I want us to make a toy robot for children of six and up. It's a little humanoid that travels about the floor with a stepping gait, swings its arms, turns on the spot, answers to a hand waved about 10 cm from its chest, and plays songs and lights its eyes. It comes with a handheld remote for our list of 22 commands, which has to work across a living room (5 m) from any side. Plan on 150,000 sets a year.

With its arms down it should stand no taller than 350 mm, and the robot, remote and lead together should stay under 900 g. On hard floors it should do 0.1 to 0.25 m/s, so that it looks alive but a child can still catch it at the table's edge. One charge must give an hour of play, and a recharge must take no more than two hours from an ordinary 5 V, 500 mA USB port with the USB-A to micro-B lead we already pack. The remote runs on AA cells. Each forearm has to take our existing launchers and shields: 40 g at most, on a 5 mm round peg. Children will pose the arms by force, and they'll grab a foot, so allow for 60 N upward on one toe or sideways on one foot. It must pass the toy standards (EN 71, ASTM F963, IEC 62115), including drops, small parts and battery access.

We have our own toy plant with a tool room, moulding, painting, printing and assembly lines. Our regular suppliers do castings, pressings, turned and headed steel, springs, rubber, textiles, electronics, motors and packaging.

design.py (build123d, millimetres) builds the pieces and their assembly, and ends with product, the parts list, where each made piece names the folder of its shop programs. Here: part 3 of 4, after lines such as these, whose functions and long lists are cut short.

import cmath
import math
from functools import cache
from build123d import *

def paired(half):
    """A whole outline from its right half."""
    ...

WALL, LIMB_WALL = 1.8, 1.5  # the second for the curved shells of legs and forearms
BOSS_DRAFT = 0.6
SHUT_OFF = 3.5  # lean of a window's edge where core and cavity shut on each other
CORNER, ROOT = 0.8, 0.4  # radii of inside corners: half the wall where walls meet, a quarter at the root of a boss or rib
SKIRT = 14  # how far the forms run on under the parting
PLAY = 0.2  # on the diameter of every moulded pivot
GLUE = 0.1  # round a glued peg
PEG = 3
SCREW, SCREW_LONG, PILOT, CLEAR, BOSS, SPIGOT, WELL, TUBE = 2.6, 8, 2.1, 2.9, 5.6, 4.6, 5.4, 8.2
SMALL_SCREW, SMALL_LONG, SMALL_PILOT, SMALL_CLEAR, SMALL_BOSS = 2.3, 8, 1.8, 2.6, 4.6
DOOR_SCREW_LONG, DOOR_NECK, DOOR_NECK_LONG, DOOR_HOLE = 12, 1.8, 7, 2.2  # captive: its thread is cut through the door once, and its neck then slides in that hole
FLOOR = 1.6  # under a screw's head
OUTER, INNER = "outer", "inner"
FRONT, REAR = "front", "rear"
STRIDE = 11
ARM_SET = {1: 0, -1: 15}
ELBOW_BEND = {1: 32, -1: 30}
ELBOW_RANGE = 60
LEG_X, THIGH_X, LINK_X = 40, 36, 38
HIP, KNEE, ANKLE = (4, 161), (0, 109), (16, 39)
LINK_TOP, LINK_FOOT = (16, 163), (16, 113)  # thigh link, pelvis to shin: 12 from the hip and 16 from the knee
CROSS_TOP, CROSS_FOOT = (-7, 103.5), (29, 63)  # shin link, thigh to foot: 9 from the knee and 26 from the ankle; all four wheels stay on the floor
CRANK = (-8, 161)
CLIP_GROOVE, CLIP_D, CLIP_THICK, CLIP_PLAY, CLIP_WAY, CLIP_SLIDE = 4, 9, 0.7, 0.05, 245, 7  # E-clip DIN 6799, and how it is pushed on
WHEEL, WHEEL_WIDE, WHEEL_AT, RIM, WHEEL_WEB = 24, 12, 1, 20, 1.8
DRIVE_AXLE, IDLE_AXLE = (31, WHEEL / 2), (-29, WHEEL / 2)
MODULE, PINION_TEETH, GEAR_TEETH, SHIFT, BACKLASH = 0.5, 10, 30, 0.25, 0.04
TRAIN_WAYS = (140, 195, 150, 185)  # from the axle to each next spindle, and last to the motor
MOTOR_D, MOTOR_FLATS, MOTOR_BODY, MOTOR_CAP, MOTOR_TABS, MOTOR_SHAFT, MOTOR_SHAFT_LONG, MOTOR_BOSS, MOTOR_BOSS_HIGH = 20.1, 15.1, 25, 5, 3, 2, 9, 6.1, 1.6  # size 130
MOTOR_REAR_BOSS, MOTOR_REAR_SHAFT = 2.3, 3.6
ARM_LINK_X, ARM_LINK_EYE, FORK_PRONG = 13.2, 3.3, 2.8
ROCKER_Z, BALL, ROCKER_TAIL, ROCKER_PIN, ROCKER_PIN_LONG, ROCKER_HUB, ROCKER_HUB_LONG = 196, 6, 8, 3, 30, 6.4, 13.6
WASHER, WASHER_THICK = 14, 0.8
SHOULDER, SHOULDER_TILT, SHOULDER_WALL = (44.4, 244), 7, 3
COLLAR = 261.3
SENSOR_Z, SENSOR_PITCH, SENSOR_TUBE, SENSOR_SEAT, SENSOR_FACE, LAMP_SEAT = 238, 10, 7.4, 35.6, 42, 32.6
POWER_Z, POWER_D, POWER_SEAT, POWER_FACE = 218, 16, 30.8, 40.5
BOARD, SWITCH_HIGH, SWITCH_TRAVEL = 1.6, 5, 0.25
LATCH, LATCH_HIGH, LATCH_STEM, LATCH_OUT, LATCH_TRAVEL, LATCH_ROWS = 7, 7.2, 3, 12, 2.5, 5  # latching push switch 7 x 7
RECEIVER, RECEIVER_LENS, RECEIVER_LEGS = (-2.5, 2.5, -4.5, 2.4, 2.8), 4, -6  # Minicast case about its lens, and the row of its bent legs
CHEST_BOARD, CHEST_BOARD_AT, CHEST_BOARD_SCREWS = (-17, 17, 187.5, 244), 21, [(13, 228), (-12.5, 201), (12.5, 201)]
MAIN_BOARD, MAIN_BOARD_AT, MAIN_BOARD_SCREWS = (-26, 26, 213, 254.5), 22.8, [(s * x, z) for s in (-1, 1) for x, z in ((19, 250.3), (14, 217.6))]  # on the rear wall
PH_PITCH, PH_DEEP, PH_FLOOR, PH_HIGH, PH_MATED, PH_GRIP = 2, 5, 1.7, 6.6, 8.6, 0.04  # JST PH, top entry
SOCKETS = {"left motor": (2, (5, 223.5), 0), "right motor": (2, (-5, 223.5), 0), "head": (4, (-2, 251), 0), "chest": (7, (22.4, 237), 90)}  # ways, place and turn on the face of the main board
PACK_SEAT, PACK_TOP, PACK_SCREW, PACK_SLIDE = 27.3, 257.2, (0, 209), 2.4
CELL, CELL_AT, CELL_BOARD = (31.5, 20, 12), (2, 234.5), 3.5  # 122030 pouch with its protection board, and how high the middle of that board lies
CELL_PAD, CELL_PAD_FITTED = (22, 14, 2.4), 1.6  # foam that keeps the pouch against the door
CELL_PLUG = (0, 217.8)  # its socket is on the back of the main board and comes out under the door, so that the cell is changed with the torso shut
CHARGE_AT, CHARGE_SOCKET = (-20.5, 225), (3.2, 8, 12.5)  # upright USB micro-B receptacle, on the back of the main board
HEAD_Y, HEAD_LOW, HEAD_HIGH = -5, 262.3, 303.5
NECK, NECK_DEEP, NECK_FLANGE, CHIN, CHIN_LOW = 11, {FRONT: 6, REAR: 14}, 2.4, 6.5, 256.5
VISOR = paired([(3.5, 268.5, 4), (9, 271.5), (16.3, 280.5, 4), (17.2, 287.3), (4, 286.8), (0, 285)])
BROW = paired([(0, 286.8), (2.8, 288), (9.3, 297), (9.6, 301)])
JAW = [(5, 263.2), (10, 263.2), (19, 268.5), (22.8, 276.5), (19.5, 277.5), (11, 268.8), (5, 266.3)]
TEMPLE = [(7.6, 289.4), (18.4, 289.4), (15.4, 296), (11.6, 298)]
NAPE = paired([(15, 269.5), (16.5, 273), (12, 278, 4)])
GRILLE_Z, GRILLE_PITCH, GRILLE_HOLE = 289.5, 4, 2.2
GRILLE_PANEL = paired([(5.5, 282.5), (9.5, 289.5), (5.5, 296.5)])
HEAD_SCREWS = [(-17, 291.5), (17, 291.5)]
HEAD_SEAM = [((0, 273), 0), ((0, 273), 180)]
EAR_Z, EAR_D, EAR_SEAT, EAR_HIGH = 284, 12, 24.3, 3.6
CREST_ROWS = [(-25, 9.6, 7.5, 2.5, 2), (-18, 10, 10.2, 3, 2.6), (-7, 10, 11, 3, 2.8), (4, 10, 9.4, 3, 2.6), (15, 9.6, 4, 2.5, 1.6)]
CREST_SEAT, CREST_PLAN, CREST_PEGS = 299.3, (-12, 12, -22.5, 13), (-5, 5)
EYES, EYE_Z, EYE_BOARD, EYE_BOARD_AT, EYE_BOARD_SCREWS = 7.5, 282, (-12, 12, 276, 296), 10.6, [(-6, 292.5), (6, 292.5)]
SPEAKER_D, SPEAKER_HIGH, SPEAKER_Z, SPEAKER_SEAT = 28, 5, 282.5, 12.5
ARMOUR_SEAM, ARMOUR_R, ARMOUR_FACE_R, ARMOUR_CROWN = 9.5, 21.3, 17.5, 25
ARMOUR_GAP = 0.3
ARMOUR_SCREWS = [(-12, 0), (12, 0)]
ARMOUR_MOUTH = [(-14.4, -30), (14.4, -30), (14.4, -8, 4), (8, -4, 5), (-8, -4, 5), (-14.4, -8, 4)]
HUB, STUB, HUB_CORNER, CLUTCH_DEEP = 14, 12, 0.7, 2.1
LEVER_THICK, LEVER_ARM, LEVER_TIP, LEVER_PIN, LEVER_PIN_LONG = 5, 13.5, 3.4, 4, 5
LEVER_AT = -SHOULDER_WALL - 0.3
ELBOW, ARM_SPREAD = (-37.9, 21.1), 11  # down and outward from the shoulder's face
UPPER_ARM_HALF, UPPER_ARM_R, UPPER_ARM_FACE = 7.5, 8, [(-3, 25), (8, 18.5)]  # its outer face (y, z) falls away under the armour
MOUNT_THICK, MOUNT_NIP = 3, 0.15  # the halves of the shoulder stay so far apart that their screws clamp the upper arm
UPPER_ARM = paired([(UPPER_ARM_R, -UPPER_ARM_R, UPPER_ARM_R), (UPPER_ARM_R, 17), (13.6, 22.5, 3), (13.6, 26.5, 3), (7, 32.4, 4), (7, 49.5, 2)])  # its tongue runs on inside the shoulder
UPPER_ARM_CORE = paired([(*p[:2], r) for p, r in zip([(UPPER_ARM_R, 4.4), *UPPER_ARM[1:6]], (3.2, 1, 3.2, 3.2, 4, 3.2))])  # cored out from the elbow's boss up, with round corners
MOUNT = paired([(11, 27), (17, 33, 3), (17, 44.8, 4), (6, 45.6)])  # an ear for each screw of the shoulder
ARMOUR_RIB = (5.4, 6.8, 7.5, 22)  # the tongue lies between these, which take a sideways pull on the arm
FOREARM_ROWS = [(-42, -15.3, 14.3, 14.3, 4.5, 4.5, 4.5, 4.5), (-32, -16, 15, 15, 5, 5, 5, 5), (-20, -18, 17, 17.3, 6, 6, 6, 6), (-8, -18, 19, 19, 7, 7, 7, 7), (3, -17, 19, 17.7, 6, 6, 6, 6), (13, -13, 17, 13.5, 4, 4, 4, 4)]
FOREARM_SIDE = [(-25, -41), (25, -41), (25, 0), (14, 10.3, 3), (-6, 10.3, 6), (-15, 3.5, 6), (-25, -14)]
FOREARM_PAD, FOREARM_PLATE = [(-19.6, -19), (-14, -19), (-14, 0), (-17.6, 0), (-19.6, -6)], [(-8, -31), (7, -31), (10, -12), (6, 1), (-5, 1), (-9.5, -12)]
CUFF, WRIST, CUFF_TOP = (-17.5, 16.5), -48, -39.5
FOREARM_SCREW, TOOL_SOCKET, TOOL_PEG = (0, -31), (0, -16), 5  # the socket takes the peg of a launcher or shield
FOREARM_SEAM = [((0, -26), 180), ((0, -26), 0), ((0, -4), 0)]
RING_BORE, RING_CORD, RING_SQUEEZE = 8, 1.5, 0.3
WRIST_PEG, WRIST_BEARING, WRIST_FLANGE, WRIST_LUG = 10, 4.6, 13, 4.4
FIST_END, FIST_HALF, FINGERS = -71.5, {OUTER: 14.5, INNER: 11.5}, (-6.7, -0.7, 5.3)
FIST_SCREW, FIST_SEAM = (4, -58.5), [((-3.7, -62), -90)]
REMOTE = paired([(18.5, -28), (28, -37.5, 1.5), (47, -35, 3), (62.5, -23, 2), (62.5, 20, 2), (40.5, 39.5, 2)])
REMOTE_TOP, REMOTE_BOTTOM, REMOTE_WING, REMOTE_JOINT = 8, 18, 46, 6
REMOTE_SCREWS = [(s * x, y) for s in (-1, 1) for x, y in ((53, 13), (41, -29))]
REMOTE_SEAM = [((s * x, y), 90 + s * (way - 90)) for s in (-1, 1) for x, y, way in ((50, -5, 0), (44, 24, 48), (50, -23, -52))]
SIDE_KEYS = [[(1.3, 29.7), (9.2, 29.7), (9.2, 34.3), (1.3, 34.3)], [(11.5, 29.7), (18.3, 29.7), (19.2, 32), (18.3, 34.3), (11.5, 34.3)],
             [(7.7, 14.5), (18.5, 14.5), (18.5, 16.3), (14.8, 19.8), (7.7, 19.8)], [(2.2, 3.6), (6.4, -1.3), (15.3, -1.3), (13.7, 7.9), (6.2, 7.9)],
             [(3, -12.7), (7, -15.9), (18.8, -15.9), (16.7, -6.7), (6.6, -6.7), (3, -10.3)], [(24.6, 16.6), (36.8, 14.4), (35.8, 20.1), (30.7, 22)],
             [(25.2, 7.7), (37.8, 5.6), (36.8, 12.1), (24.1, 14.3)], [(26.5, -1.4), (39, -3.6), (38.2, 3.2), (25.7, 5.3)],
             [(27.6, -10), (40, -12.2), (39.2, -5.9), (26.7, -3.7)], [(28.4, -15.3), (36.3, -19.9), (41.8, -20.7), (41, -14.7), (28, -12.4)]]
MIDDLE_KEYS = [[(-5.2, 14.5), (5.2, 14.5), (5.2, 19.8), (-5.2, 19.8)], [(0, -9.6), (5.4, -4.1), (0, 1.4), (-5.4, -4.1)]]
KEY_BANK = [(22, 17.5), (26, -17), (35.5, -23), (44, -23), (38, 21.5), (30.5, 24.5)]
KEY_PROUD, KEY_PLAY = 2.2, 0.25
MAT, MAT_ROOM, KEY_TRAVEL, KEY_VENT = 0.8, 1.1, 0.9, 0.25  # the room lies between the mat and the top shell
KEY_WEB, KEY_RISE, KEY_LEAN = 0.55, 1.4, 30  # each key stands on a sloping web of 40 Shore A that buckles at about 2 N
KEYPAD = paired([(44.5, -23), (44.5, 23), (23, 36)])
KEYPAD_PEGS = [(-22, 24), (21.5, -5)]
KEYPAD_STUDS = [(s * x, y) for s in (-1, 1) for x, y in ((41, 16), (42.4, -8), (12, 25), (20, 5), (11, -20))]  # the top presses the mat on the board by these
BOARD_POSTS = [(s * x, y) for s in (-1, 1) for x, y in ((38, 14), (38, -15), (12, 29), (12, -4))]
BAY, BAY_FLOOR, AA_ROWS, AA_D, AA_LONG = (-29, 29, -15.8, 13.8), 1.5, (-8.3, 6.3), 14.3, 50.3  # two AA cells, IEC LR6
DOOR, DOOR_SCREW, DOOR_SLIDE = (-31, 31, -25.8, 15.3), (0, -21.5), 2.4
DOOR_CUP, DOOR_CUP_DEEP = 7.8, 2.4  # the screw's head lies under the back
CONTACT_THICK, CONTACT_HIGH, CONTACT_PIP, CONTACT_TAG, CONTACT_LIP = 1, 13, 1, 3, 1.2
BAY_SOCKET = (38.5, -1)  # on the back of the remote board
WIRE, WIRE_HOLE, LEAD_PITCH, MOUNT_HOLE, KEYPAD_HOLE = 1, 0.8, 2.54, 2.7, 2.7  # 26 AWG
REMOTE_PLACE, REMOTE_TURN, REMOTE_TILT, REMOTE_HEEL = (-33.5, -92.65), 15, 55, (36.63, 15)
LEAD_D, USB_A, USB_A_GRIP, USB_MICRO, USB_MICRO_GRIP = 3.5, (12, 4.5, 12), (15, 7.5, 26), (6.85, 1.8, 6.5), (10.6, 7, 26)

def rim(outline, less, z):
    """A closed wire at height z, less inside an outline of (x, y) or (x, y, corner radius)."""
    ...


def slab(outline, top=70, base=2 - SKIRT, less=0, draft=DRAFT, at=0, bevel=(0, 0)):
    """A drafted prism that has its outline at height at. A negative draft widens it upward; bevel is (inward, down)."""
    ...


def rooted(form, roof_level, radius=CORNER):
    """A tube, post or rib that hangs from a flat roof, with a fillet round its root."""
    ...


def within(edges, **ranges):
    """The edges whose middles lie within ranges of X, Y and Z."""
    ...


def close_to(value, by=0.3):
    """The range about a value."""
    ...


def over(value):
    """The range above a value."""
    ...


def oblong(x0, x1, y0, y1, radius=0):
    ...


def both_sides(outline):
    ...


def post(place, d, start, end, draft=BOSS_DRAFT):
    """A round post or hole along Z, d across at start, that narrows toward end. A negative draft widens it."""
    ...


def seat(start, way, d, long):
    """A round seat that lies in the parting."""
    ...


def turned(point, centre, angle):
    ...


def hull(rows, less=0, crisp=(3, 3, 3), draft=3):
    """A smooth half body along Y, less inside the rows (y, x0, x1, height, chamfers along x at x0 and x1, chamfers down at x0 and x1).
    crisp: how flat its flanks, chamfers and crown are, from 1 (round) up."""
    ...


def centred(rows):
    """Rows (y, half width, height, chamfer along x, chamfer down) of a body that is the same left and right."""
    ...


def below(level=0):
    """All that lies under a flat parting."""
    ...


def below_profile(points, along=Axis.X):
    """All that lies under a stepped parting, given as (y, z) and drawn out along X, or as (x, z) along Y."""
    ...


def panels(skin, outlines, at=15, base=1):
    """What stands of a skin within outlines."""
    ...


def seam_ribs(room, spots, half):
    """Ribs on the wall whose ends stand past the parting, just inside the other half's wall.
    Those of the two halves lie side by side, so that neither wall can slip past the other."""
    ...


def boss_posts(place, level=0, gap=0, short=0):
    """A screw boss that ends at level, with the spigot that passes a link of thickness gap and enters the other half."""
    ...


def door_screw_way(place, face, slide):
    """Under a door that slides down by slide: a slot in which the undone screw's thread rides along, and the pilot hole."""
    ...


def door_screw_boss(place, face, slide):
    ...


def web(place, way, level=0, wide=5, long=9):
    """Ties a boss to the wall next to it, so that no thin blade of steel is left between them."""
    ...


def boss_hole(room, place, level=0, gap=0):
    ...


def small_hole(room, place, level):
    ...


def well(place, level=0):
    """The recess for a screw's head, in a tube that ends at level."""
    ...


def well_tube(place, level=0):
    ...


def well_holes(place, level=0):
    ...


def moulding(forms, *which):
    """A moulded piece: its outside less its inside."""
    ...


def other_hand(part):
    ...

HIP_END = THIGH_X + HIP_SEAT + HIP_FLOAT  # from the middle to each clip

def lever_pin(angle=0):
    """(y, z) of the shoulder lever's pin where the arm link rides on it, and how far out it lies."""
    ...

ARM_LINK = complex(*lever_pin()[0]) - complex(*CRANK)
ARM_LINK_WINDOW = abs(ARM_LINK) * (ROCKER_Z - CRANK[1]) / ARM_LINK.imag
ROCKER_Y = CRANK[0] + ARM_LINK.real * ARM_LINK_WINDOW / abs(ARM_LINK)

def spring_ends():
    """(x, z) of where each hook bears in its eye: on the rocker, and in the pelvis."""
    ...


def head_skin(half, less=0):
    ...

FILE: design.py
@cache
def head_forms(half):
    groove = oblong(-CREST_ROWS[2][1] - 0.2, CREST_ROWS[2][1] + 0.2, CREST_SEAT, HEAD_HIGH + 5)
    trim, neck = oblong(-30, 30, HEAD_LOW, HEAD_HIGH), oblong(-NECK, NECK, COLLAR - WALL - 2.6, HEAD_LOW + 5)
    chin = paired([(CHIN - 2.5, CHIN_LOW), (CHIN, CHIN_LOW + 3), (CHIN, 265), (CHIN - 2, 267)])
    flange = oblong(-NECK - NECK_FLANGE, NECK + NECK_FLANGE, COLLAR - WALL - 2.2, COLLAR - WALL - 0.35)
    with BuildPart() as outside:
        add(head_skin(half))
        add(panels(head_skin(half, -1.1), [BROW, *both_sides(JAW)] if half == FRONT else [NAPE, GRILLE_PANEL]))
        if half == FRONT:
            add(panels(head_skin(half, -0.6), both_sides(TEMPLE)))
        add(slab(trim, 30, draft=1), mode=Mode.INTERSECT)
        add(slab(groove, 30, -SKIRT, draft=-0.7), mode=Mode.SUBTRACT)
        add([slab(neck, NECK_DEEP[half], draft=1, bevel=(3.5, 3.5)), slab(flange, NECK_DEEP[half] - 1, draft=1, bevel=(0.3, 0.5))])
        add([seat((s * 21, EAR_Z), (s, 0), EAR_D + 0.6, 5) & slab(oblong(-EAR_SEAT, EAR_SEAT, HEAD_LOW, HEAD_HIGH), 10, draft=0.8) for s in (-1, 1)])
        if half == FRONT:
            add(slab(chin, 24.5, draft=1, bevel=(1.5, 2)))
        else:
            add([well(p) for p in HEAD_SCREWS], mode=Mode.SUBTRACT)
    with BuildPart() as room:
        add(head_skin(half, WALL))
        add(slab(oblong(-30, 30, HEAD_LOW, CREST_SEAT), 30, less=WALL, draft=1), mode=Mode.INTERSECT)
        add(slab(oblong(-NECK, NECK, COLLAR - 12, HEAD_LOW + 9), NECK_DEEP[half] - WALL, less=WALL, draft=SHUT_OFF, bevel=(2.5, 2.5)))
        if half == FRONT:
            add(slab(chin, 22.3, less=WALL, draft=1, bevel=(0.6, 1)))
    with BuildPart() as inside:
        add(room.part)
        add(below())
        add([*(web(p, 90 - math.copysign(55, p[0]), 0, 5 if half == FRONT else 7.6) for p in HEAD_SCREWS), *seam_ribs(room.part, HEAD_SEAM, half)], mode=Mode.SUBTRACT)
        if half == FRONT:
            add([*(s for p in HEAD_SCREWS for s in boss_posts(p)), *(post(p, SMALL_BOSS, EYE_BOARD_AT, 30, -BOSS_DRAFT) for p in EYE_BOARD_SCREWS)], mode=Mode.SUBTRACT)
            add([*(boss_hole(room.part, p) for p in HEAD_SCREWS), *(small_hole(room.part, p, EYE_BOARD_AT) for p in EYE_BOARD_SCREWS), slab(VISOR, 30, 5, draft=1, at=20) & outside.part])
        else:
            add([*(well_tube(p) for p in HEAD_SCREWS), *(web(turned((SPEAKER_D / 2 - 2.2, SPEAKER_Z), (0, SPEAKER_Z), a), a, SPEAKER_SEAT - 2, 2, 14) for a in (-10, 60, 120, 190, 270))], mode=Mode.SUBTRACT)  # ribs that seat the speaker
            add([post((0, SPEAKER_Z), SPEAKER_D + GLUE, SPEAKER_SEAT, 0, -1), *(s for p in HEAD_SCREWS for s in well_holes(p))])
            add([post((i * GRILLE_PITCH, GRILLE_Z + j * GRILLE_PITCH), GRILLE_HOLE, 16, 27) for i in (-1, 0, 1) for j in (-1, 0, 1)])
        add([*(seat((s * 19, EAR_Z), (s, 0), PEG + GLUE, 7) for s in (-1, 1)), *(seat((x, CREST_SEAT - 3), (0, 1), PEG + GLUE, 5) for x in CREST_PEGS)])
    return outside.part, inside.part


def make_helmet_front():
    return moulding(head_forms, FRONT)


def make_helmet_rear():
    return other_hand(moulding(head_forms, REAR))


@cache
def visor_forms():
    with BuildPart() as outside:
        add(head_skin(FRONT, 0.5) & slab(VISOR, 30, 0, 0.12, 1, 20))
        add(scale(head_skin(FRONT, WALL), 0.99, about=(0, EYE_Z, -4), mode=Mode.PRIVATE) & slab(VISOR, 30, 0, -1.3, 1, 20) & slab(oblong(-11, 11, HEAD_LOW, HEAD_HIGH), 30))  # the flange behind the window
    with BuildPart() as inside:
        add(head_skin(FRONT, WALL + 1.5))
        add(head_skin(FRONT, WALL + 0.5) & slab(VISOR, 30, 0, 1.8, 1, 20))
        add(below(1))
    return outside.part, inside.part


def make_visor():
    return moulding(visor_forms)


@cache
def crest_forms():
    plan = oblong(*CREST_PLAN, 7)
    with BuildPart() as outside:
        add(hull(centred(CREST_ROWS), 0, (2, 1, 2)))
        add(slab(plan, 12, draft=6), mode=Mode.INTERSECT)
    with BuildPart() as inside:
        add(hull(centred(CREST_ROWS), 1.6, (2, 1, 2)))
        add(slab(plan, 12, less=1.6, draft=6), mode=Mode.INTERSECT)
        add([below(), slab(oblong(-6.6, 6.6, -27, -15), 6, draft=8, bevel=(1, 1))])  # the scoop at its front
        add([post((x, HEAD_Y), PEG, -2.2, 10, -BOSS_DRAFT) for x in CREST_PEGS], mode=Mode.SUBTRACT)
    return outside.part, inside.part


def make_crest():
    return moulding(crest_forms)


@cache
def make_ear():
    r = EAR_D / 2
    with BuildPart() as ear:
        with BuildSketch(Plane.XZ):
            Polygon((0, -2.6), (PEG / 2 - 0.3, -2.6), (PEG / 2, -2.3), (PEG / 2, 1.2), (r - 2, 1.2), (r - 1.7, 0), (r, 0), (r - 0.2, 1.8), (r - 1.8, EAR_HIGH), (2.6, EAR_HIGH), (2, EAR_HIGH - 1), (0, EAR_HIGH - 1), align=None)
        revolve(axis=Axis.Z)
    return ear.part


# ======== Arms ========


def dome(points):
    """A body of revolution about Z under a Bezier curve of (radius, z), flat on top."""
    with BuildPart() as body:
        with BuildSketch(Plane.XZ):
            with BuildLine():
                Bezier(*points)
                Polyline(points[-1], (0, points[-1][1]), (0, -SKIRT), (points[0][0] + 0.5, -SKIRT), points[0])
            make_face()
        revolve(axis=Axis.Z)
    return body.part


def armour_skin(half, less=0):
    r = ARMOUR_R - less
    if half == INNER:
        return dome([(r + 0.1, -1), (r - 0.2, 5), (ARMOUR_FACE_R - less * 0.6, ARMOUR_SEAM - ARMOUR_GAP - less)])
    return dome([(r + 0.1, -1), (r - 0.3, 11 - less / 3), (15 - less * 0.6, ARMOUR_CROWN - 2.5 - less * 0.8), (4, ARMOUR_CROWN - less)])

@cache
def armour_forms(half):
    face, step = ARMOUR_SEAM - ARMOUR_GAP, ARMOUR_SEAM - LEVER_AT - 0.1
    tip = step + LEVER_THICK + 0.3
    fin = [(-5.5, -0.5), (5.5, -0.5), (4.5, 13), (-4.5, 13)]
    tongue = below(MOUNT_THICK / 2 + 0.05) if half == INNER else Pos(0, ELBOW[0], ELBOW[1] - ARMOUR_SEAM) * Rot(-ARM_SPREAD, 0, 0) * below(UPPER_ARM_HALF + 0.05)
    with BuildPart() as outside:
        add(armour_skin(half))
        add(armour_skin(half, -0.7) & slab(oblong(-10, 10, 12, 30), 14 if half == OUTER else 4))  # the pad on top
        if half == INNER:
            add([post((0, 0), HUB - 0.05, step, face - 1, -0.5), post((0, 0), STUB - 0.07, tip, step - 1, -0.5)])  # the hub
            fillet(within(outside.edges(Select.NEW), Z=close_to(face, 0.05)), CORNER)
            add([post((0, 0), PILOT, tip + 1, tip - 8.4, 0.5), *(well(p, MOUNT_THICK / 2) for p in ARMOUR_SCREWS)], mode=Mode.SUBTRACT)
        else:
            add(slab(fin, 30, 10, draft=6, at=22, bevel=(1.6, 2.5)) & below_profile([(1, 29.3), (13, 25)]))
            add(armour_skin(half, -0.7) & slab(ARMOUR_MOUTH, 30, less=-2.4, draft=2, at=12))  # the rim round the mouth
    with BuildPart() as inside:
        add(armour_skin(half, WALL))
        add(below(MOUNT_NIP * (half == OUTER)))
        add([slab(o, 40, 0, draft=-0.5, at=5) - tongue for o in both_sides(oblong(*ARMOUR_RIB))], mode=Mode.SUBTRACT)
        if half == INNER:
            add([post((0, 0), STUB - 3.4, tip - WALL, 0, -1), slab(ARMOUR_MOUTH, MOUNT_THICK / 2 + 0.3, draft=1)])
            add(post((0, 0), BOSS - 0.4, tip - 10, tip, -BOSS_DRAFT), mode=Mode.SUBTRACT)
            fillet(within(inside.edges(), Z=close_to(tip - WALL, 0.05)), HUB_CORNER)
            add([rooted(well_tube(p, MOUNT_THICK / 2), face - WALL, HUB_CORNER) - post((0, 0), STUB + 1, 0, tip, 0) for p in ARMOUR_SCREWS], mode=Mode.SUBTRACT)
            add([s for p in ARMOUR_SCREWS for s in well_holes(p, MOUNT_THICK / 2)])
        else:
            add([slab(ARMOUR_MOUTH, 30, draft=1) & outside.part, slab(fin, 23.8, 10, WALL, 6, 22)])
            add([s for p in ARMOUR_SCREWS for s in (*boss_posts(p, MOUNT_THICK / 2, MOUNT_THICK, 2 * MOUNT_NIP), web(p, 180 * (p[0] < 0), 8, 4.4))], mode=Mode.SUBTRACT)
            add([boss_hole(armour_skin(half, WALL), p, MOUNT_THICK / 2, MOUNT_THICK) for p in ARMOUR_SCREWS])
    return outside.part, inside.part


def make_shoulder_inner():
    return other_hand(moulding(armour_forms, INNER))


def make_shoulder_outer():
    return moulding(armour_forms, OUTER)


@cache
def lever_forms():
    """It rides on the shoulder's hub and turns it through a squeezed O-ring, which slips when the arm is set by hand.."""
    gland = STUB + 2 * (RING_CORD - RING_SQUEEZE)
    with BuildPart() as outside:
        add([post((0, 0), gland + 3.8, -2, LEVER_THICK), slab([(4, -7), (LEVER_ARM + LEVER_TIP, -2.8, 2), (LEVER_ARM + LEVER_TIP, 2.8, 2), (4, 7)], LEVER_THICK - 1.5, -2, draft=0.6)])
        add([post((LEVER_ARM, 0), LEVER_PIN + 0.05, 1, LEVER_THICK + LEVER_PIN_LONG, 0.5), post((LEVER_ARM, 0), LEVER_PIN + 1.4, 1, LEVER_THICK + 0.4, 0.5)])
    with BuildPart() as inside:
        add([below(), post((0, 0), gland + 0.02, -1, CLUTCH_DEEP, 0.5), post((0, 0), gland + 1, -0.5, 0.5, 30), post((0, 0), STUB + PLAY + 0.05, 0, LEVER_THICK + 1, 0.55)])
    return outside.part, inside.part


def make_shoulder_lever():
    return moulding(lever_forms)


def in_shoulder(shape):
    """A shape of the shoulder's frame, in that of the upper arm, whose origin is the middle of the elbow's inner face."""
    return (Pos(0, *ELBOW) * Rot(-ARM_SPREAD, 0, 0) * Pos(0, 0, -UPPER_ARM_HALF)).inverse() * shape


@cache
def upper_arm_forms():
    wide = 2 * UPPER_ARM_HALF
    holes, r = [in_shoulder(Pos(*p, ARMOUR_SEAM)).position for p in ARMOUR_SCREWS], SPIGOT / 2 + PLAY / 2
    slant = MOUNT_THICK / 2 * math.tan(math.radians(ARM_SPREAD)) + 0.05  # the spigots pass the ears at the arm's spread
    with BuildPart() as outside:
        add(slab(UPPER_ARM, 30, draft=0.8))
        add(below(wide) + in_shoulder(below_profile(UPPER_ARM_FACE)), mode=Mode.INTERSECT)
        add(slab(MOUNT, 20, draft=1) & in_shoulder(below(ARMOUR_SEAM + MOUNT_THICK / 2)))  # clamped between the halves of the shoulder
        fillet(within(outside.edges(Select.NEW), Y=over(MOUNT[1][1]), Z=over(4)), CORNER)
    with BuildPart() as under_face:
        add(below(wide - WALL) + in_shoulder(Pos(0, -0.5, -WALL) * below_profile(UPPER_ARM_FACE)))
        add(slab(UPPER_ARM, 30, draft=0), mode=Mode.INTERSECT)
        fillet(within(under_face.edges(), X=close_to(0), Y=(0, UPPER_ARM[5][1] - 1), Z=over(5)), 3)
    with BuildPart() as inside:
        add(slab(UPPER_ARM_CORE, 30, less=WALL, draft=0.8))
        add(under_face.part, mode=Mode.INTERSECT)
        fillet(within(inside.edges(Select.NEW), Z=over(5)), CORNER)
        add([below(), in_shoulder(below(ARMOUR_SEAM - MOUNT_THICK / 2))])
        add([post((0, 0), TUBE + PLAY, wide + 1, -1, -BOSS_DRAFT), *(slab(oblong(p.X - r, p.X + r, p.Y - r - slant, p.Y + r + slant, r - 0.1), 8, -1, draft=0.5, at=5) for p in holes)])
    return outside.part, inside.part


def make_upper_arm():
    return moulding(upper_arm_forms)


def turned_about_y(profile):
    """A body of revolution about the Y axis, from (radius, y)."""
    with BuildPart() as body:
        with BuildSketch(Plane.XY):
            Polygon((0, profile[0][1]), *profile, (0, profile[-1][1]), align=None)
        revolve(axis=Axis.Y)
    return Rot(0, 90, 0) * body.part


@cache
def forearm_forms(half):
    cuff, r = oblong(*CUFF, WRIST, CUFF_TOP, 1.5), UPPER_ARM_R + 0.25
    fork = [(r, 20), (-32, 20), turned((-r, 30), (0, 0), ELBOW_RANGE), turned((-r, 0), (0, 0), ELBOW_RANGE), (r, 0)]
    joint = -UPPER_ARM_HALF - 0.3
    with BuildPart() as outside:
        add(hull(FOREARM_ROWS))
        add(panels(hull(FOREARM_ROWS, -0.8), [FOREARM_PLATE]))
        add(slab(FOREARM_SIDE, 30), mode=Mode.INTERSECT)
        add([slab(FOREARM_PAD, 8, draft=4, bevel=(0.8, 0.8)), slab(oblong(*CUFF, WRIST - 8, CUFF_TOP + 8), 17.3, draft=3, bevel=(5, 5)) & slab(oblong(-30, 30, WRIST, CUFF_TOP), 20, draft=1)])
        add([well(FOREARM_SCREW), well((0, 0), joint)] if half == INNER else post(TOOL_SOCKET, TOOL_PEG, 12, 25, -BOSS_DRAFT), mode=Mode.SUBTRACT)
    with BuildPart() as room:
        add(hull(FOREARM_ROWS, LIMB_WALL))
        add(slab(FOREARM_SIDE, 30, less=WALL), mode=Mode.INTERSECT)
        add(slab(oblong(CUFF[0] + 2.6, CUFF[1] - 2.6, WRIST - 8, CUFF_TOP + 8), 14.2, draft=3, bevel=(4, 4)) & slab(oblong(-30, 30, WRIST + WALL, CUFF_TOP - WALL), 20, draft=1))
        add(slab(oblong(-11, 10, WRIST + 3, CUFF_TOP + 3), 11, draft=1, bevel=(2, 2)))
    with BuildPart() as inside:
        add(room.part)
        add([below(), slab(fork, UPPER_ARM_HALF + 0.4, less=0.1, draft=SHUT_OFF, at=UPPER_ARM_HALF)])
        add(slab(oblong(-WRIST_PEG / 2 - 2.2, WRIST_PEG / 2 + 2.2, WRIST - 1, WRIST + WRIST_BEARING - 0.3), 30, 0, draft=-0.6), mode=Mode.SUBTRACT)  # the wrist's bearing
        add(seam_ribs(room.part, FOREARM_SEAM, half), mode=Mode.SUBTRACT)
        if half == OUTER:
            add([*boss_posts(FOREARM_SCREW), *boss_posts((0, 0), -joint), post(TOOL_SOCKET, TOOL_PEG + 3, 10.4, 30, -BOSS_DRAFT)], mode=Mode.SUBTRACT)
            add([post(turned((5.9, 0), (0, 0), a), 2.4, UPPER_ARM_HALF, 30, -BOSS_DRAFT) for a in (0, 180, 270)], mode=Mode.SUBTRACT)  # the upper arm rubs on these
            add([boss_hole(room.part, FOREARM_SCREW), boss_hole(room.part, (0, 0), -joint)])
        else:
            add([well_tube(FOREARM_SCREW), post((0, 0), TUBE - 0.05, joint, 60, -0.5), post((0, 0), RING_BORE + 2 * RING_CORD + 0.4, UPPER_ARM_HALF + RING_CORD - RING_SQUEEZE, 30, -BOSS_DRAFT)], mode=Mode.SUBTRACT)
            add([slab(oblong(s * (WRIST_FLANGE / 2 + 0.3), s * 9.3, WRIST + 1, WRIST + WRIST_BEARING + 2), 30, WRIST_LUG / 2 + 0.05, draft=-0.6) for s in (-1, 1)], mode=Mode.SUBTRACT)  # stops for the fist's lug
            add([*well_holes(FOREARM_SCREW), *well_holes((0, 0), joint)])
        add(seat((0, WRIST - 3), (0, 1), WRIST_PEG + 0.4, WRIST_BEARING + 4))
    return outside.part, inside.part


def make_left_forearm_outer():
    return moulding(forearm_forms, OUTER)


def make_left_forearm_inner():
    return other_hand(moulding(forearm_forms, INNER))


def make_right_forearm_outer():
    return other_hand(moulding(forearm_forms, OUTER))


def make_right_forearm_inner():
    return moulding(forearm_forms, INNER)


@cache
def fist_forms(half):
    top, high, flange = WRIST - 0.2, FIST_HALF[half], WRIST + WRIST_BEARING
    ring, r = WRIST + WRIST_BEARING / 2 - 0.1, WRIST_PEG / 2
    plain = [(-14.5, FIST_END, 5), (13, FIST_END, 5), (15, -58, 8), (11, top, 3), (-12.5, top, 3), (-16.5, -58, 8)]
    grooves = [[(x - 1, FIST_END - 3), (x + 1, FIST_END - 3), (x + 0.7, FIST_END + 0.9), (x - 0.7, FIST_END + 0.9)] for x in FINGERS]
    with BuildPart() as outside:
        add(slab(plain, high, draft=4, bevel=(4.2, 5.5) if half == OUTER else (2, 3)))
        if half == OUTER:
            add(slab([(-7.5, -64.5), (6.5, -64.5), (8, -58), (6, -55), (-7, -55), (-9, -58)], high + 0.9, high - 1, draft=20, at=high))  # plate on the back of the hand
        else:
            add([slab(oblong(x - 2.4, x + 2.4, FIST_END + 2.4, -64.2, 1.5), high + 1.2, high - 4, draft=8, at=high, bevel=(0.7, 0.8)) for x in (-9.7, -3.7, 2.3, 8.3)])  # finger tips
            add(slab([(-14.6, -62.6, 2), (-2, -62.6, 2), (-2, -57, 2), (-8, -55), (-9.5, -51.5, 2), (-13, -52.5, 2)], high + 3.5, 2, draft=3, at=8, bevel=(1.2, 1.5)))  # thumb
            add(well(FIST_SCREW), mode=Mode.SUBTRACT)
        add([slab(g, 20, draft=-3) for g in grooves], mode=Mode.SUBTRACT)
        add(turned_about_y([(r, top - 1), (r, ring - 1.1), (RING_BORE / 2, ring - 0.95), (RING_BORE / 2, ring + 0.95), (r, ring + 1.1), (r, flange), (WRIST_FLANGE / 2, flange + 0.1), (WRIST_FLANGE / 2, flange + 1.7), (2, flange + 1.9)]))
        if half == OUTER:
            add(slab(oblong(-WRIST_LUG / 2, WRIST_LUG / 2, flange + 0.1, flange + 1.8), 9, 3, draft=0.6, at=6))  # the lug that ends the wrist's turn
    with BuildPart() as room:
        add(slab(plain, high - WALL, less=WALL + 0.2, draft=4, bevel=(3.4, 4.4) if half == OUTER else (1.4, 2)))
        if half == INNER:
            add(slab([(-12.4, -60.7), (-4, -60.7), (-4, -58.5), (-9.5, -56.5), (-11.8, -55.5)], high + 1.4, 2, draft=3, at=8))
    with BuildPart() as inside:
        add(room.part)
        add([below(), seat((0, top - 4), (0, 1), 4.6, WRIST_BEARING + 8)])
        add([*(boss_posts(FIST_SCREW) if half == OUTER else [well_tube(FIST_SCREW)]), *seam_ribs(room.part, FIST_SEAM, half)], mode=Mode.SUBTRACT)
        add(boss_hole(room.part, FIST_SCREW) if half == OUTER else well_holes(FIST_SCREW))
    return outside.part, inside.part


def make_left_fist_outer():
    return moulding(fist_forms, OUTER)


def make_left_fist_inner():
    return other_hand(moulding(fist_forms, INNER))


def make_right_fist_outer():
    return other_hand(moulding(fist_forms, OUTER))


def make_right_fist_inner():
    return moulding(fist_forms, INNER)


# ======== Remote control ========

KEYS = MIDDLE_KEYS + [o for key in SIDE_KEYS for o in both_sides(key)]
KEY_CENTRES = [tuple(round(sum(c) / len(key), 1) for c in zip(*key)) for key in KEYS]
KEY_BOARD_TOP = REMOTE_TOP - WALL - MAT_ROOM - MAT
DOOR_SEAT = REMOTE_BOTTOM - DOOR_CUP_DEEP - FLOOR


def wings(less):
    return below_profile([(s * x, z - less) for s, x, z in ((-1, 66, 4), (-1, REMOTE_WING, REMOTE_TOP), (1, REMOTE_WING, REMOTE_TOP), (1, 66, 4))], Axis.Y)


@cache
def remote_top_forms():
    with BuildPart() as outside:
        add(slab(REMOTE, REMOTE_TOP + 0.5, draft=3, bevel=(3, 5)))
        add(wings(0), mode=Mode.INTERSECT)
        add([slab(o, REMOTE_TOP + 0.6, 6, draft=20, at=REMOTE_TOP) for o in both_sides(KEY_BANK)])
        add([slab(oblong(-22.5, 22.5, 27.6, 42), 10, REMOTE_TOP - 0.6, draft=-30, at=REMOTE_TOP), slab(paired([(26, 23), (36, 25.8)]), 9, REMOTE_TOP - 0.5, draft=-10, at=REMOTE_TOP)], mode=Mode.SUBTRACT)
    with BuildPart() as room:
        add(slab(REMOTE, REMOTE_TOP + 0.5, less=WALL, draft=3, bevel=(2.6, 5.2)))
        add(wings(WALL), mode=Mode.INTERSECT)
    with BuildPart() as inside:
        add(room.part)
        add([below(), seat((0, REMOTE[5][1] - 4), (0, 1), 3.1, 6)])
        add([*(s for p in REMOTE_SCREWS for s in boss_posts(p, -REMOTE_JOINT)), *(post(p, 2.4, KEY_BOARD_TOP - BOARD - 1, 10, -BOSS_DRAFT) for p in KEYPAD_PEGS)], mode=Mode.SUBTRACT)
        add(seam_ribs(room.part, REMOTE_SEAM, FRONT), mode=Mode.SUBTRACT)
        add([*(boss_hole(room.part, p, -REMOTE_JOINT) for p in REMOTE_SCREWS), *(slab(key, 11, 4, -KEY_PLAY, 1, REMOTE_TOP) for key in KEYS)])
    return outside.part, inside.part


def make_remote_top():
    return moulding(remote_top_forms)


def contact_places():
    """For each battery contact: the end of the bay that it stands at, and the y of its two edges."""
    low, high = AA_ROWS
    return [(-1, low - 6, high + 6), (1, low - 5.5, low + 5.5), (1, high - 5.5, high + 5.5)]


@cache
def remote_bottom_forms():
    ledge, slot = REMOTE_BOTTOM - WALL, BAY[1] - CONTACT_THICK - 0.15
    door = oblong(DOOR[0], DOOR[1], DOOR[2] - 10, DOOR[3])
    r = DOOR_CUP / 2 + 0.2
    channel = oblong(DOOR_SCREW[0] - r, DOOR_SCREW[0] + r, DOOR_SCREW[1] - 14, DOOR_SCREW[1] + r, r - 0.2)  # the door's cup slides in it
    with BuildPart() as bay:
        add(slab(oblong(*BAY), 25, BAY_FLOOR, draft=-0.6, at=BAY_FLOOR))
        fillet(within(bay.edges(), X=close_to(0), Z=close_to(BAY_FLOOR)), CORNER)  # not at the ends, where the contacts stand
        for end, y0, y1 in contact_places():  # a T slot for each contact: straight ribs grip its edges, and their lips stand in front of it
            for y, way in ((y0, -1), (y1, 1)):
                rib = [(BAY[1] + 1, -0.02), (slot, -0.02), (slot, -CONTACT_LIP), (slot - 1.3, -CONTACT_LIP), (slot - 1.3, 2.4), (BAY[1] + 1, 2.4)]
                add(slab([(end * x, y + way * d) for x, d in rib], BAY_FLOOR + CONTACT_HIGH, 0, draft=0.5, at=BAY_FLOOR + 3), mode=Mode.SUBTRACT)
    with BuildPart() as outside:
        add(slab(REMOTE, REMOTE_BOTTOM, draft=3, bevel=(2.5, 3)))
        add([bay.part, slab(door, 25, ledge, -0.15, -2, ledge), slab(channel, 25, DOOR_SEAT, draft=-2, at=DOOR_SEAT)], mode=Mode.SUBTRACT)
        add([*door_screw_way(DOOR_SCREW, DOOR_SEAT, DOOR_SLIDE), *(well(p, REMOTE_JOINT) for p in REMOTE_SCREWS)], mode=Mode.SUBTRACT)
    with BuildPart() as room:
        add(slab([(*p[:2], 6.5 if p[2:] else 1) for p in REMOTE], ledge, less=WALL, draft=3, bevel=(1.8, 2.2)))
        fillet(room.faces().sort_by(Axis.Z)[-1].edges(), CORNER)
    with BuildPart() as inside:
        add(room.part)
        add([below(), seat((0, REMOTE[5][1] - 4), (0, 1), 3.1, 6)])
        add(rooted(slab(door, 25, ledge - 1.6, -1.8, -2, ledge), ledge), mode=Mode.SUBTRACT)
        add(rooted(slab(oblong(*BAY), 25, BAY_FLOOR - 1.4, -1.5, -0.6, BAY_FLOOR), ledge - 1.6) & slab(door, 25, 0, -1.6, -2, ledge), mode=Mode.SUBTRACT)
        add(slab(channel, 25, DOOR_SEAT - 1.6, -1.5, -2, DOOR_SEAT) & slab(REMOTE, ledge, 1, 1, 3), mode=Mode.SUBTRACT)
        add([*(rooted(well_tube(p, REMOTE_JOINT), ledge, ROOT) for p in REMOTE_SCREWS), *(web(p, -90, REMOTE_JOINT, 7) for p in REMOTE_SCREWS if p[1] < 0), *seam_ribs(room.part, REMOTE_SEAM, REAR)], mode=Mode.SUBTRACT)
        add([*door_screw_boss(DOOR_SCREW, DOOR_SEAT, DOOR_SLIDE), web(DOOR_SCREW, 90, 2, 3.4, 5)], mode=Mode.SUBTRACT)
        add([rooted(post(p, 2.8, BOARD - KEY_BOARD_TOP, 25, -1), ledge, ROOT) if abs(p[0]) > BAY[1] or p[1] > BAY[3] else post(p, 2.8, BOARD - KEY_BOARD_TOP, 0.5, -1) for p in BOARD_POSTS], mode=Mode.SUBTRACT)
        add([*(s for p in REMOTE_SCREWS for s in well_holes(p, REMOTE_JOINT)), slab(oblong(-5.3, 5.3, BAY[3] - 1, DOOR[3] + 3), ledge + 0.1, -2, draft=3, at=ledge)])  # the slot for the door's tab
        add([slab(oblong(BAY[1] - 1.6, BAY[1], y - 1.8, y + 1.8), BAY_FLOOR + 1, -2, draft=1) for y in AA_ROWS])  # slots for the solder tags
    return outside.part, inside.part


def make_remote_bottom():
    return other_hand(moulding(remote_bottom_forms))


@cache
def remote_door_forms():
    under = REMOTE_BOTTOM - WALL
    with BuildPart() as outside:
        add([slab(oblong(*DOOR), WALL, -5, draft=2), slab(oblong(-5, 5, BAY[3] - 1, DOOR[3] + 2.2), -0.05, -6, draft=1)])
        add([slab(oblong(-8, 8, y, y + 1.2), 3, WALL - 0.4, draft=-10, at=WALL) for y in (2, 5, 8)], mode=Mode.SUBTRACT)  # thumb grip
        add(post(DOOR_SCREW, WELL, WALL - DOOR_CUP_DEEP, 5, -BOSS_DRAFT), mode=Mode.SUBTRACT)
    with BuildPart() as inside:
        add(below_profile([(DOOR[3], 0), (DOOR[3] + 0.1, -1.5)]))
        add([slab(oblong(-4.9, 4.9, BAY[3] - 0.9, DOOR[3] + 1), 1, -1.5, draft=-1), post(DOOR_SCREW, DOOR_CUP, 0.5, DOOR_SEAT - under, 1)], mode=Mode.SUBTRACT)
        add([slab(o, 1, BAY_FLOOR + CONTACT_HIGH + 0.2 - under, draft=-1) for y in AA_ROWS for o in both_sides(oblong(BAY[1] - 1.6, BAY[1] - 0.3, y - 2.5, y + 2.5))], mode=Mode.SUBTRACT)  # these keep the contacts down
        add(post(DOOR_SCREW, DOOR_HOLE, -4, WALL - DOOR_CUP_DEEP + 0.5, 0))
    return outside.part, inside.part


def make_remote_door():
    return other_hand(moulding(remote_door_forms))


@cache
def make_keypad():
    """Each key stands on a sloping web, with a pill under it that is printed with carbon ink. Grooves let the air pass from under one key to the others."""
    top, spread, inward = MAT + KEY_RISE, KEY_RISE * math.tan(math.radians(KEY_LEAN)), KEY_WEB / math.cos(math.radians(KEY_LEAN))
    head = MAT + MAT_ROOM + WALL + KEY_PROUD
    loft = lambda key, *levels: Solid.make_loft([rim(key, less, z) for less, z in levels], ruled=True)
    chains = [KEY_CENTRES[2 + side::2] for side in (0, 1)]
    with BuildPart() as keypad:
        add(slab(KEYPAD, MAT, 0, draft=0))
        add([loft(key, (-spread, MAT), (0, top), (0.12, head - 0.4), (0.5, head)) for key in KEYS] + [post(p, 2.6, MAT, MAT + MAT_ROOM, 5) for p in KEYPAD_STUDS])
        add([*(loft(key, (inward - spread - 0.1, -1), (inward - spread, MAT), (inward, top)) for key in KEYS), *(post(p, 2.6, -1, 3, 0) for p in KEYPAD_PEGS)], mode=Mode.SUBTRACT)
        with BuildSketch():
            for a, b in [*(pair for chain in chains for pair in zip(chain, chain[1:])), (KEY_CENTRES[0], chains[0][2]), (KEY_CENTRES[1], chains[0][3])]:
                SlotCenterPoint(((a[0] + b[0]) / 2, (a[1] + b[1]) / 2), b, 1)
        extrude(amount=KEY_VENT, mode=Mode.SUBTRACT)
        add([post(p, 3.4, KEY_TRAVEL, top + 0.1, 0) for p in KEY_CENTRES])
    return keypad.part


# ======== Circuit boards, bare ========


def bare_board(outline, holes):
    with BuildPart() as board:
        with BuildSketch():
            Polygon(*outline, align=None)
            for place, d in holes:
                with Locations(place):
                    Circle(d / 2, mode=Mode.SUBTRACT)
        extrude(amount=BOARD, dir=(0, 0, 1))
    return board.part


leads = lambda x, y, count=2: [((x + (k - (count - 1) / 2) * LEAD_PITCH, y), 0.9) for k in range(count)]


@cache
def make_main_board():
    return bare_board(oblong(*MAIN_BOARD), [(p, MOUNT_HOLE) for p in MAIN_BOARD_SCREWS])


@cache
def make_chest_board():
    return bare_board(oblong(*CHEST_BOARD), [(p, MOUNT_HOLE) for p in CHEST_BOARD_SCREWS] + leads(0, SENSOR_Z + RECEIVER_LEGS, 3) +
                      [h for s in (-1, 1) for h in leads(s * SENSOR_PITCH, SENSOR_Z) + leads(0, POWER_Z + s * LATCH_ROWS / 2, 3)])


@cache
def make_eye_board():
    return bare_board(oblong(*EYE_BOARD), [(p, MOUNT_HOLE) for p in EYE_BOARD_SCREWS] + [h for s in (-1, 1) for h in leads(s * EYES, EYE_Z)])


@cache
def make_remote_board():
    return bare_board(KEYPAD, [(p, KEYPAD_HOLE) for p in KEYPAD_PEGS])


# ======== Bought parts ========


def tapping_screw(d, long, waist=()):
    head, high = round(1.9 * d, 1), 0.83 * d
    with BuildPart() as screw:
        with BuildSketch(Plane.XZ):
            Polygon((0, -long), (0.1 * d, -long), (d / 2, 0.8 * d - long), *(waist or [(d / 2, 0)]), (head / 2, 0), (head / 2, 0.58 * high), (head / 3, high), (0, high), align=None)
        revolve(axis=Axis.Z)
        with Locations((0, 0, high)):
            Box(0.55 * head, 0.6, high, mode=Mode.SUBTRACT)
            Box(0.6, 0.55 * head, high, mode=Mode.SUBTRACT)
    return screw.part


@cache
def make_screw():
    return tapping_screw(SCREW, SCREW_LONG)


@cache
def make_small_screw():
    return tapping_screw(SMALL_SCREW, SMALL_LONG)


@cache
def make_door_screw():
    return tapping_screw(SCREW, DOOR_SCREW_LONG, [(SCREW / 2, -DOOR_NECK_LONG), (DOOR_NECK / 2, -DOOR_NECK_LONG), (DOOR_NECK / 2, 0)])


@cache
def dowel(d, long):
    with BuildPart() as pin:
        Cylinder(d / 2, long, align=(Align.CENTER, Align.CENTER, Align.MIN))
        chamfer(pin.edges().filter_by(GeomType.CIRCLE), d / 10)
    return pin.part


@cache
def make_washer():
    with BuildPart() as washer:
        Cylinder(WASHER / 2, WASHER_THICK, align=(Align.CENTER, Align.CENTER, Align.MIN))
        Cylinder(1.4, 5, mode=Mode.SUBTRACT)
    return washer.part


@cache
def o_ring(bore):
    with BuildPart() as ring:
        Torus((bore + RING_CORD) / 2, RING_CORD / 2)
    return ring.part


@cache
def make_hip_clip():
    with BuildPart() as clip:  # open toward +X
        with BuildSketch():
            Circle(CLIP_D / 2)
            Circle(CLIP_GROOVE / 2, mode=Mode.SUBTRACT)
            Rectangle(CLIP_D, 0.85 * CLIP_GROOVE, align=(Align.MIN, Align.CENTER), mode=Mode.SUBTRACT)
        extrude(amount=CLIP_THICK)
    return clip.part


@cache
def make_motor():
    top = Align.CENTER, Align.CENTER, Align.MAX
    with BuildPart() as motor:
        for less, start, long in ((0, 0, MOTOR_BODY - MOTOR_CAP), (0.5, MOTOR_CAP - MOTOR_BODY, MOTOR_CAP)):
            with BuildSketch(Plane.XY.offset(start)):
                Circle(MOTOR_D / 2 - less)
                Rectangle(MOTOR_D + 1, MOTOR_FLATS - 2 * less, mode=Mode.INTERSECT)
            extrude(amount=-long)
        Cylinder(MOTOR_BOSS / 2, MOTOR_BOSS_HIGH, align=(Align.CENTER, Align.CENTER, Align.MIN))
        Cylinder(MOTOR_SHAFT / 2 + 0.02, 2 * MOTOR_BOSS_HIGH + 2, mode=Mode.SUBTRACT)
        with Locations((0, 0, -MOTOR_BODY)):
            Cylinder(MOTOR_BOSS / 2, MOTOR_REAR_BOSS, align=top)
            Cylinder(MOTOR_SHAFT / 2, MOTOR_REAR_SHAFT, align=top)
            with GridLocations(MOTOR_D * 0.66, 1, 2, 1):
                Box(0.4, 2, MOTOR_TABS, align=top)
    return motor.part


@cache
def make_motor_shaft():
    with BuildPart() as shaft:
        add(post((0, 0), MOTOR_SHAFT, -MOTOR_BOSS_HIGH - 0.9, MOTOR_SHAFT_LONG, 0))
        chamfer(shaft.edges().group_by(Axis.Z)[-1], 0.2)
    return shaft.part


@cache
def make_motor_capacitor():
    """A ceramic disc across the motor's terminals, in the motor's frame."""
    with BuildPart() as capacitor:
        add(post((0, 5.2), 4, -MOTOR_BODY - 0.1, -MOTOR_BODY - 2, 0))
        with BuildSketch(Plane.XY.offset(-MOTOR_BODY - 0.9)):
            for s in (-1, 1):
                Polygon(*((s * x, y) for x, y in ((1, 4.6), (MOTOR_D * 0.33 - 0.2, 0.3), (MOTOR_D * 0.33 - 0.2, 0.9), (1, 5.2))[::s]), align=None)
        extrude(amount=0.5, dir=(0, 0, -1))
    return capacitor.part


@cache
def make_speaker():
    r = SPEAKER_D / 2
    with BuildPart() as speaker:
        with BuildSketch(Plane.XZ):
            Polygon((0, -1.2), (4.8, -2), (r - 2, -0.6), (r - 2, 0), (r, 0), (r, -1.1), (r - 2.3, -1.1), (r - 2.6, -3.1), (6.75, -3.1), (6.75, -SPEAKER_HIGH), (0, -SPEAKER_HIGH), align=None)
        revolve(axis=Axis.Z)
    return speaker.part


@cache
def make_cell():
    long, wide, thick = CELL
    with BuildPart() as cell:
        with Locations((-2.25, 0, thick / 2)):
            Box(long - 4.5, wide, thick)
        fillet(cell.edges().filter_by(Axis.X), 0.3 * thick)
        with Locations((long / 2 - 2.25, 0, CELL_BOARD)):
            Box(4.5, wide - 1.5, 3.6)  # its protection board
    return cell.part


@cache
def make_cell_pad():
    with BuildPart() as pad:
        Box(*CELL_PAD, align=(Align.CENTER, Align.CENTER, Align.MIN))
    return pad.part


@cache
def make_receiver():
    """It stands on its bent legs, with its lens in the middle tube of the holder."""
    *case, thick = RECEIVER
    top = LAMP_SEAT - CHEST_BOARD_AT - 0.2
    with BuildPart() as receiver:
        add(slab(oblong(*case), top, top - thick, draft=0))
        with Locations((0, 0, top)):
            Sphere(RECEIVER_LENS / 2)
        with BuildSketch(Plane.YZ.offset(-LEAD_PITCH), Plane.YZ, Plane.YZ.offset(LEAD_PITCH)):
            y, z = RECEIVER_LEGS, top - thick / 2
            Polygon((y - 0.2, -BOARD - 1), (y + 0.2, -BOARD - 1), (y + 0.2, z - 0.2), (case[2] + 1, z - 0.2), (case[2] + 1, z + 0.2), (y - 0.2, z + 0.2), align=None)
        extrude(amount=0.25, both=True)
    return receiver.part


@cache
def make_power_switch():
    with BuildPart() as switch:
        Box(LATCH, LATCH, LATCH_HIGH, align=(Align.CENTER, Align.CENTER, Align.MIN))
        with Locations((0, 0, LATCH_HIGH)):
            Box(LATCH_STEM + 0.2, LATCH_STEM + 0.2, 3, mode=Mode.SUBTRACT)
        with Locations((0, 0, LATCH_HIGH - 0.7)):  # room for the stem's foot
            Box(LATCH_STEM + 1.2, LATCH_STEM + 1.2, LATCH_TRAVEL + 1.05, align=(Align.CENTER, Align.CENTER, Align.MAX), mode=Mode.SUBTRACT)
        with GridLocations(LEAD_PITCH, LATCH_ROWS, 3, 2):
            Box(0.6, 0.3, 3.5, align=(Align.CENTER, Align.CENTER, Align.MAX))
    return switch.part


@cache
def make_power_switch_stem():
    with BuildPart() as stem:
        with Locations((0, 0, LATCH_HIGH - 1.75)):
            Box(LATCH_STEM + 1, LATCH_STEM + 1, 1, align=(Align.CENTER, Align.CENTER, Align.MIN))
            Box(LATCH_STEM, LATCH_STEM, LATCH_OUT - LATCH_HIGH + 1.75, align=(Align.CENTER, Align.CENTER, Align.MIN))
    return stem.part


@cache
def leaded_lamp(d, high, lead):
    with BuildPart() as lamp:
        Cylinder(d / 2, high, align=(Align.CENTER, Align.CENTER, Align.MIN))
        fillet(lamp.edges().sort_by(Axis.Z)[-1], d / 2 - 0.15)
        Cylinder(d / 2 + 0.4, 1, align=(Align.CENTER, Align.CENTER, Align.MIN))
        with GridLocations(LEAD_PITCH, 1, 2, 1):
            Box(0.5, 0.5, lead, align=(Align.CENTER, Align.CENTER, Align.MAX))
    return lamp.part


@cache
def make_tact_switch():
    with BuildPart() as switch:
        Box(6, 6, 3.5, align=(Align.CENTER, Align.CENTER, Align.MIN))
        add(post((0, 0), 3.6, 1.5 - SWITCH_TRAVEL, 4, 0), mode=Mode.SUBTRACT)
        with GridLocations(1, 4.5, 1, 2):
            Box(9, 0.7, 0.3, align=(Align.CENTER, Align.CENTER, Align.MIN))
    return switch.part


@cache
def make_switch_plunger():
    with BuildPart() as plunger:
        add(post((0, 0), 3.5, 1.5, SWITCH_HIGH, 0))
    return plunger.part


def socket_wide(ways):
    return PH_PITCH * ways + 4


@cache
def wire_plug(ways, more=0):
    """JST PH, with its key, as it sits in a socket that stands on z = 0."""
    with BuildPart() as plug:
        with Locations((0, 0, PH_FLOOR)):
            Box(PH_PITCH * ways + 0.8 + more, 3.4, PH_MATED - PH_FLOOR, align=(Align.CENTER, Align.CENTER, Align.MIN))
            Box(PH_PITCH * ways - 2.6, 2.5, PH_MATED - PH_FLOOR, align=(Align.CENTER, Align.MIN, Align.MIN))
        with Locations((0, 0, PH_MATED)):
            Box(PH_PITCH * ways + 1.8, 3.4, 0.9, align=(Align.CENTER, Align.CENTER, Align.MAX))
    return plug.part


@cache
def wire_socket(ways):
    with BuildPart() as socket:
        Box(socket_wide(ways), PH_DEEP, PH_HIGH, align=(Align.CENTER, Align.CENTER, Align.MIN))
        add(wire_plug(ways, -PH_GRIP), mode=Mode.SUBTRACT)
    return socket.part


@cache
def make_charge_socket():
    with BuildPart() as socket:  # USB micro-B, mouth 6.9 x 1.85
        Box(*CHARGE_SOCKET, align=(Align.CENTER, Align.CENTER, Align.MAX))
        Box(1.85, 6.9, 7, mode=Mode.SUBTRACT)
        Box(0.6, 4.5, 8, align=(Align.CENTER, Align.CENTER, Align.MAX))
    return socket.part


@cache
def make_aa_cell():
    with BuildPart() as cell:
        Cylinder(AA_D / 2, AA_LONG - 1.2, align=(Align.CENTER, Align.CENTER, Align.MIN))
        chamfer(cell.edges().filter_by(GeomType.CIRCLE), 0.4)
        Cylinder(2.55, AA_LONG, align=(Align.CENTER, Align.CENTER, Align.MIN))
    return cell.part


@cache
def battery_contact(wide, pips, springs, tag):
    """A barbed plate on XY, its foot on the X axis, with pips and conical springs for the cells, and perhaps a solder tag."""
    centre, reach = AA_D / 2 + 0.1, BAY[1] - BAY[0] - AA_LONG - 2 * CONTACT_THICK - CONTACT_PIP - 0.4
    with BuildPart() as contact:
        Box(wide, CONTACT_HIGH, CONTACT_THICK, align=(Align.CENTER, Align.MIN, Align.MIN))
        add([post((x, centre), 5, CONTACT_THICK, CONTACT_THICK + CONTACT_PIP, 30) for x in pips] + [post((x, centre), 8, CONTACT_THICK, CONTACT_THICK + reach, 20) for x in springs])
        if springs:
            add([post((x, centre), 6.8, CONTACT_THICK, CONTACT_THICK + reach + 0.1, 20) for x in springs], mode=Mode.SUBTRACT)
        if tag:
            with Locations((0, 0, 0.3)):
                Box(3, CONTACT_TAG, 0.4, align=(Align.CENTER, Align.MAX, Align.MIN))
    return contact.part


@cache
def plug_shell(wide, high, long):
    with BuildPart() as shell:
        Box(wide, high, long, align=(Align.CENTER, Align.CENTER, Align.MIN))
        fillet(shell.edges().filter_by(Axis.Z), 0.4)
        with Locations((0, high / 5, long)):
            Box(wide - 0.8, high / 2.5, 1.5 * long, mode=Mode.SUBTRACT)
    return shell.part


@cache
def plug_grip(wide, high, long):
    with BuildPart() as grip:
        Box(wide, high, long - 9, align=(Align.CENTER, Align.CENTER, Align.MAX))
        fillet(grip.edges().filter_by(Axis.Z), 0.3 * high)
        with Locations((0, 0, 4.5 - long)):
            Cone(LEAD_D / 2 + 0.4, LEAD_D / 2 + 1.4, 9)
    return grip.part




def solve(error):
    """The angle near 0 at which error vanishes."""
    a, b = 0, 1
    while abs(error(b)) > 1e-9:
        a, b = b, b - error(b) * (b - a) / (error(b) - error(a))
    return b

def side_pose(hip):
    """What the links make of one hip's angle: the other joints of that side, and how far the rocker's ball is lifted."""
    crank = turned(CRANK, HIP, hip)
    knee = solve(lambda a: math.dist(turned(turned(LINK_FOOT, KNEE, a), HIP, hip), LINK_TOP) - math.dist(LINK_FOOT, LINK_TOP))
    ankle = solve(lambda a: math.dist(turned(turned(CROSS_FOOT, ANKLE, a), KNEE, knee), CROSS_TOP) - math.dist(CROSS_FOOT, CROSS_TOP))
    way = cmath.rect(1, math.acos((ROCKER_Y - crank[0]) / ARM_LINK_WINDOW))
    lever = solve(lambda a: ((complex(*lever_pin(a)[0]) - complex(*crank)) / way).real - abs(ARM_LINK))
    lift = crank[1] + ARM_LINK_WINDOW * way.imag - ROCKER_Z
    swing = lambda a, b, c, d: math.degrees(cmath.phase((complex(*b) - complex(*a)) / (complex(*d) - complex(*c))))
    return dict(hip=hip, knee=knee, ankle=ankle, lever=lever, lift=lift, arm_link=math.degrees(cmath.phase(way)) - 90,
                thigh_link=swing(LINK_TOP, turned(turned(LINK_FOOT, KNEE, knee), HIP, hip), LINK_TOP, LINK_FOOT),
                shin_link=swing(CROSS_TOP, turned(turned(CROSS_FOOT, ANKLE, ankle), KNEE, knee), CROSS_TOP, CROSS_FOOT))


@cache
def pose(stride=STRIDE):
    left = side_pose(stride)
    return {1: left, -1: side_pose(solve(lambda a: side_pose(a)["lift"] + left["lift"])), "rocker": math.degrees(math.asin(left["lift"] / ARM_LINK_X))}


def about(centre, angle):
    return Pos(0, *centre) * Rot(angle, 0, 0) * Pos(0, -centre[0], -centre[1])


def sideways(x):
    return Location(Plane.YZ.offset(x))


def on(frame, place, level=0, way=1, spin=0):
    """A place on a frame, level along its Z; with way -1, level and the piece's own Z both run the other way."""
    return frame * Pos(*place, way * level) * Rot(0, 0, spin) * Rot(90 - 90 * way, 0, 0)


def gear_spins():
    """How the axle gear, the clusters and the motor's pinion stand, so that their teeth mesh."""
    spins = [0]
    for way in TRAIN_WAYS:
        spins.append(way + 180 - (180 - (way - spins[-1]) * GEAR_TEETH) / PINION_TEETH)
    return spins


if __name__ == "__main__":
    L, R = SIDES = 1, -1
    p = pose()
    swung = {s: about(HIP, p[s]["hip"]) for s in SIDES}
    bent = {s: swung[s] * about(KNEE, p[s]["knee"]) for s in SIDES}
    level = {s: bent[s] * about(ANKLE, p[s]["ankle"]) for s in SIDES}
    trunk = Pos(0, 0, WHEEL / 2 - min((level[s] * Pos(0, *axle)).position.Z for s in SIDES for axle in (DRIVE_AXLE, IDLE_AXLE)))
    pelvis, torso, head = trunk * sideways(0), trunk * Location(Plane.XZ), trunk * Pos(0, HEAD_Y, 0) * Location(Plane.XZ)
    thigh = {s: trunk * swung[s] * sideways(s * THIGH_X) for s in SIDES}
    shin = {s: trunk * bent[s] * sideways(s * LEG_X) for s in SIDES}
    foot = {s: trunk * level[s] * sideways(s * LEG_X) for s in SIDES}
    facing = lambda frame, y: frame * Pos(y, 0, 0) * Rot(0, -90, 0)  # Z forward
    flip = {L: Rot(0, 0, 0), R: Rot(0, 180, 0)}
    axis = {s: trunk * Pos(s * SHOULDER[0], 0, SHOULDER[1]) * Rot(0, -s * SHOULDER_TILT, 0) * sideways(0) for s in SIDES}
    lever = {s: axis[s] * Rot(0, 0, p[s]["lever"]) for s in SIDES}
    shoulder = {s: lever[s] * Rot(0, 0, ARM_SET[s]) for s in SIDES}
    elbow = {s: shoulder[s] * Pos(0, ELBOW[0], s * ELBOW[1]) * Rot(-s * ARM_SPREAD, 0, 0) for s in SIDES}
    forearm = {s: elbow[s] * Rot(0, 0, -ELBOW_BEND[s]) for s in SIDES}
    arm_link = {s: pelvis * Pos(*turned(CRANK, HIP, p[s]["hip"]), s * (ARM_LINK_X + lever_pin(p[s]["lever"])[1] - lever_pin()[1])) * Rot(0, 0, p[s]["arm_link"]) for s in SIDES}
    rocker = torso * Pos(0, ROCKER_Z, -ROCKER_Y) * Rot(0, 0, p["rocker"])
    tail, hook = ((torso * Pos(x, z, -ROCKER_Y)).position for x, z in spring_ends())
    pack, main_board = torso * Pos(0, 0, -PACK_SEAT), torso * Pos(0, 0, -MAIN_BOARD_AT)
    sockets = {**{name: on(main_board, place, BOARD, 1, turn) for name, (_, place, turn) in SOCKETS.items()}, "cell": on(main_board, CELL_PLUG, 0, -1)}
    clips = {s: on(pelvis, HIP, HIP_END, s, CLIP_WAY + p[s]["hip"] + 180) for s in SIDES}
    remote = Pos(*REMOTE_PLACE, 0) * Rot(0, 0, REMOTE_TURN) * Rot(REMOTE_TILT, 0, 0) * Pos(0, *REMOTE_HEEL)
    sockets["bay"] = on(remote, BAY_SOCKET, BOARD - KEY_BOARD_TOP, -1, 90)
    two_way = [sockets[name] for name in ("left motor", "right motor", "bay")]
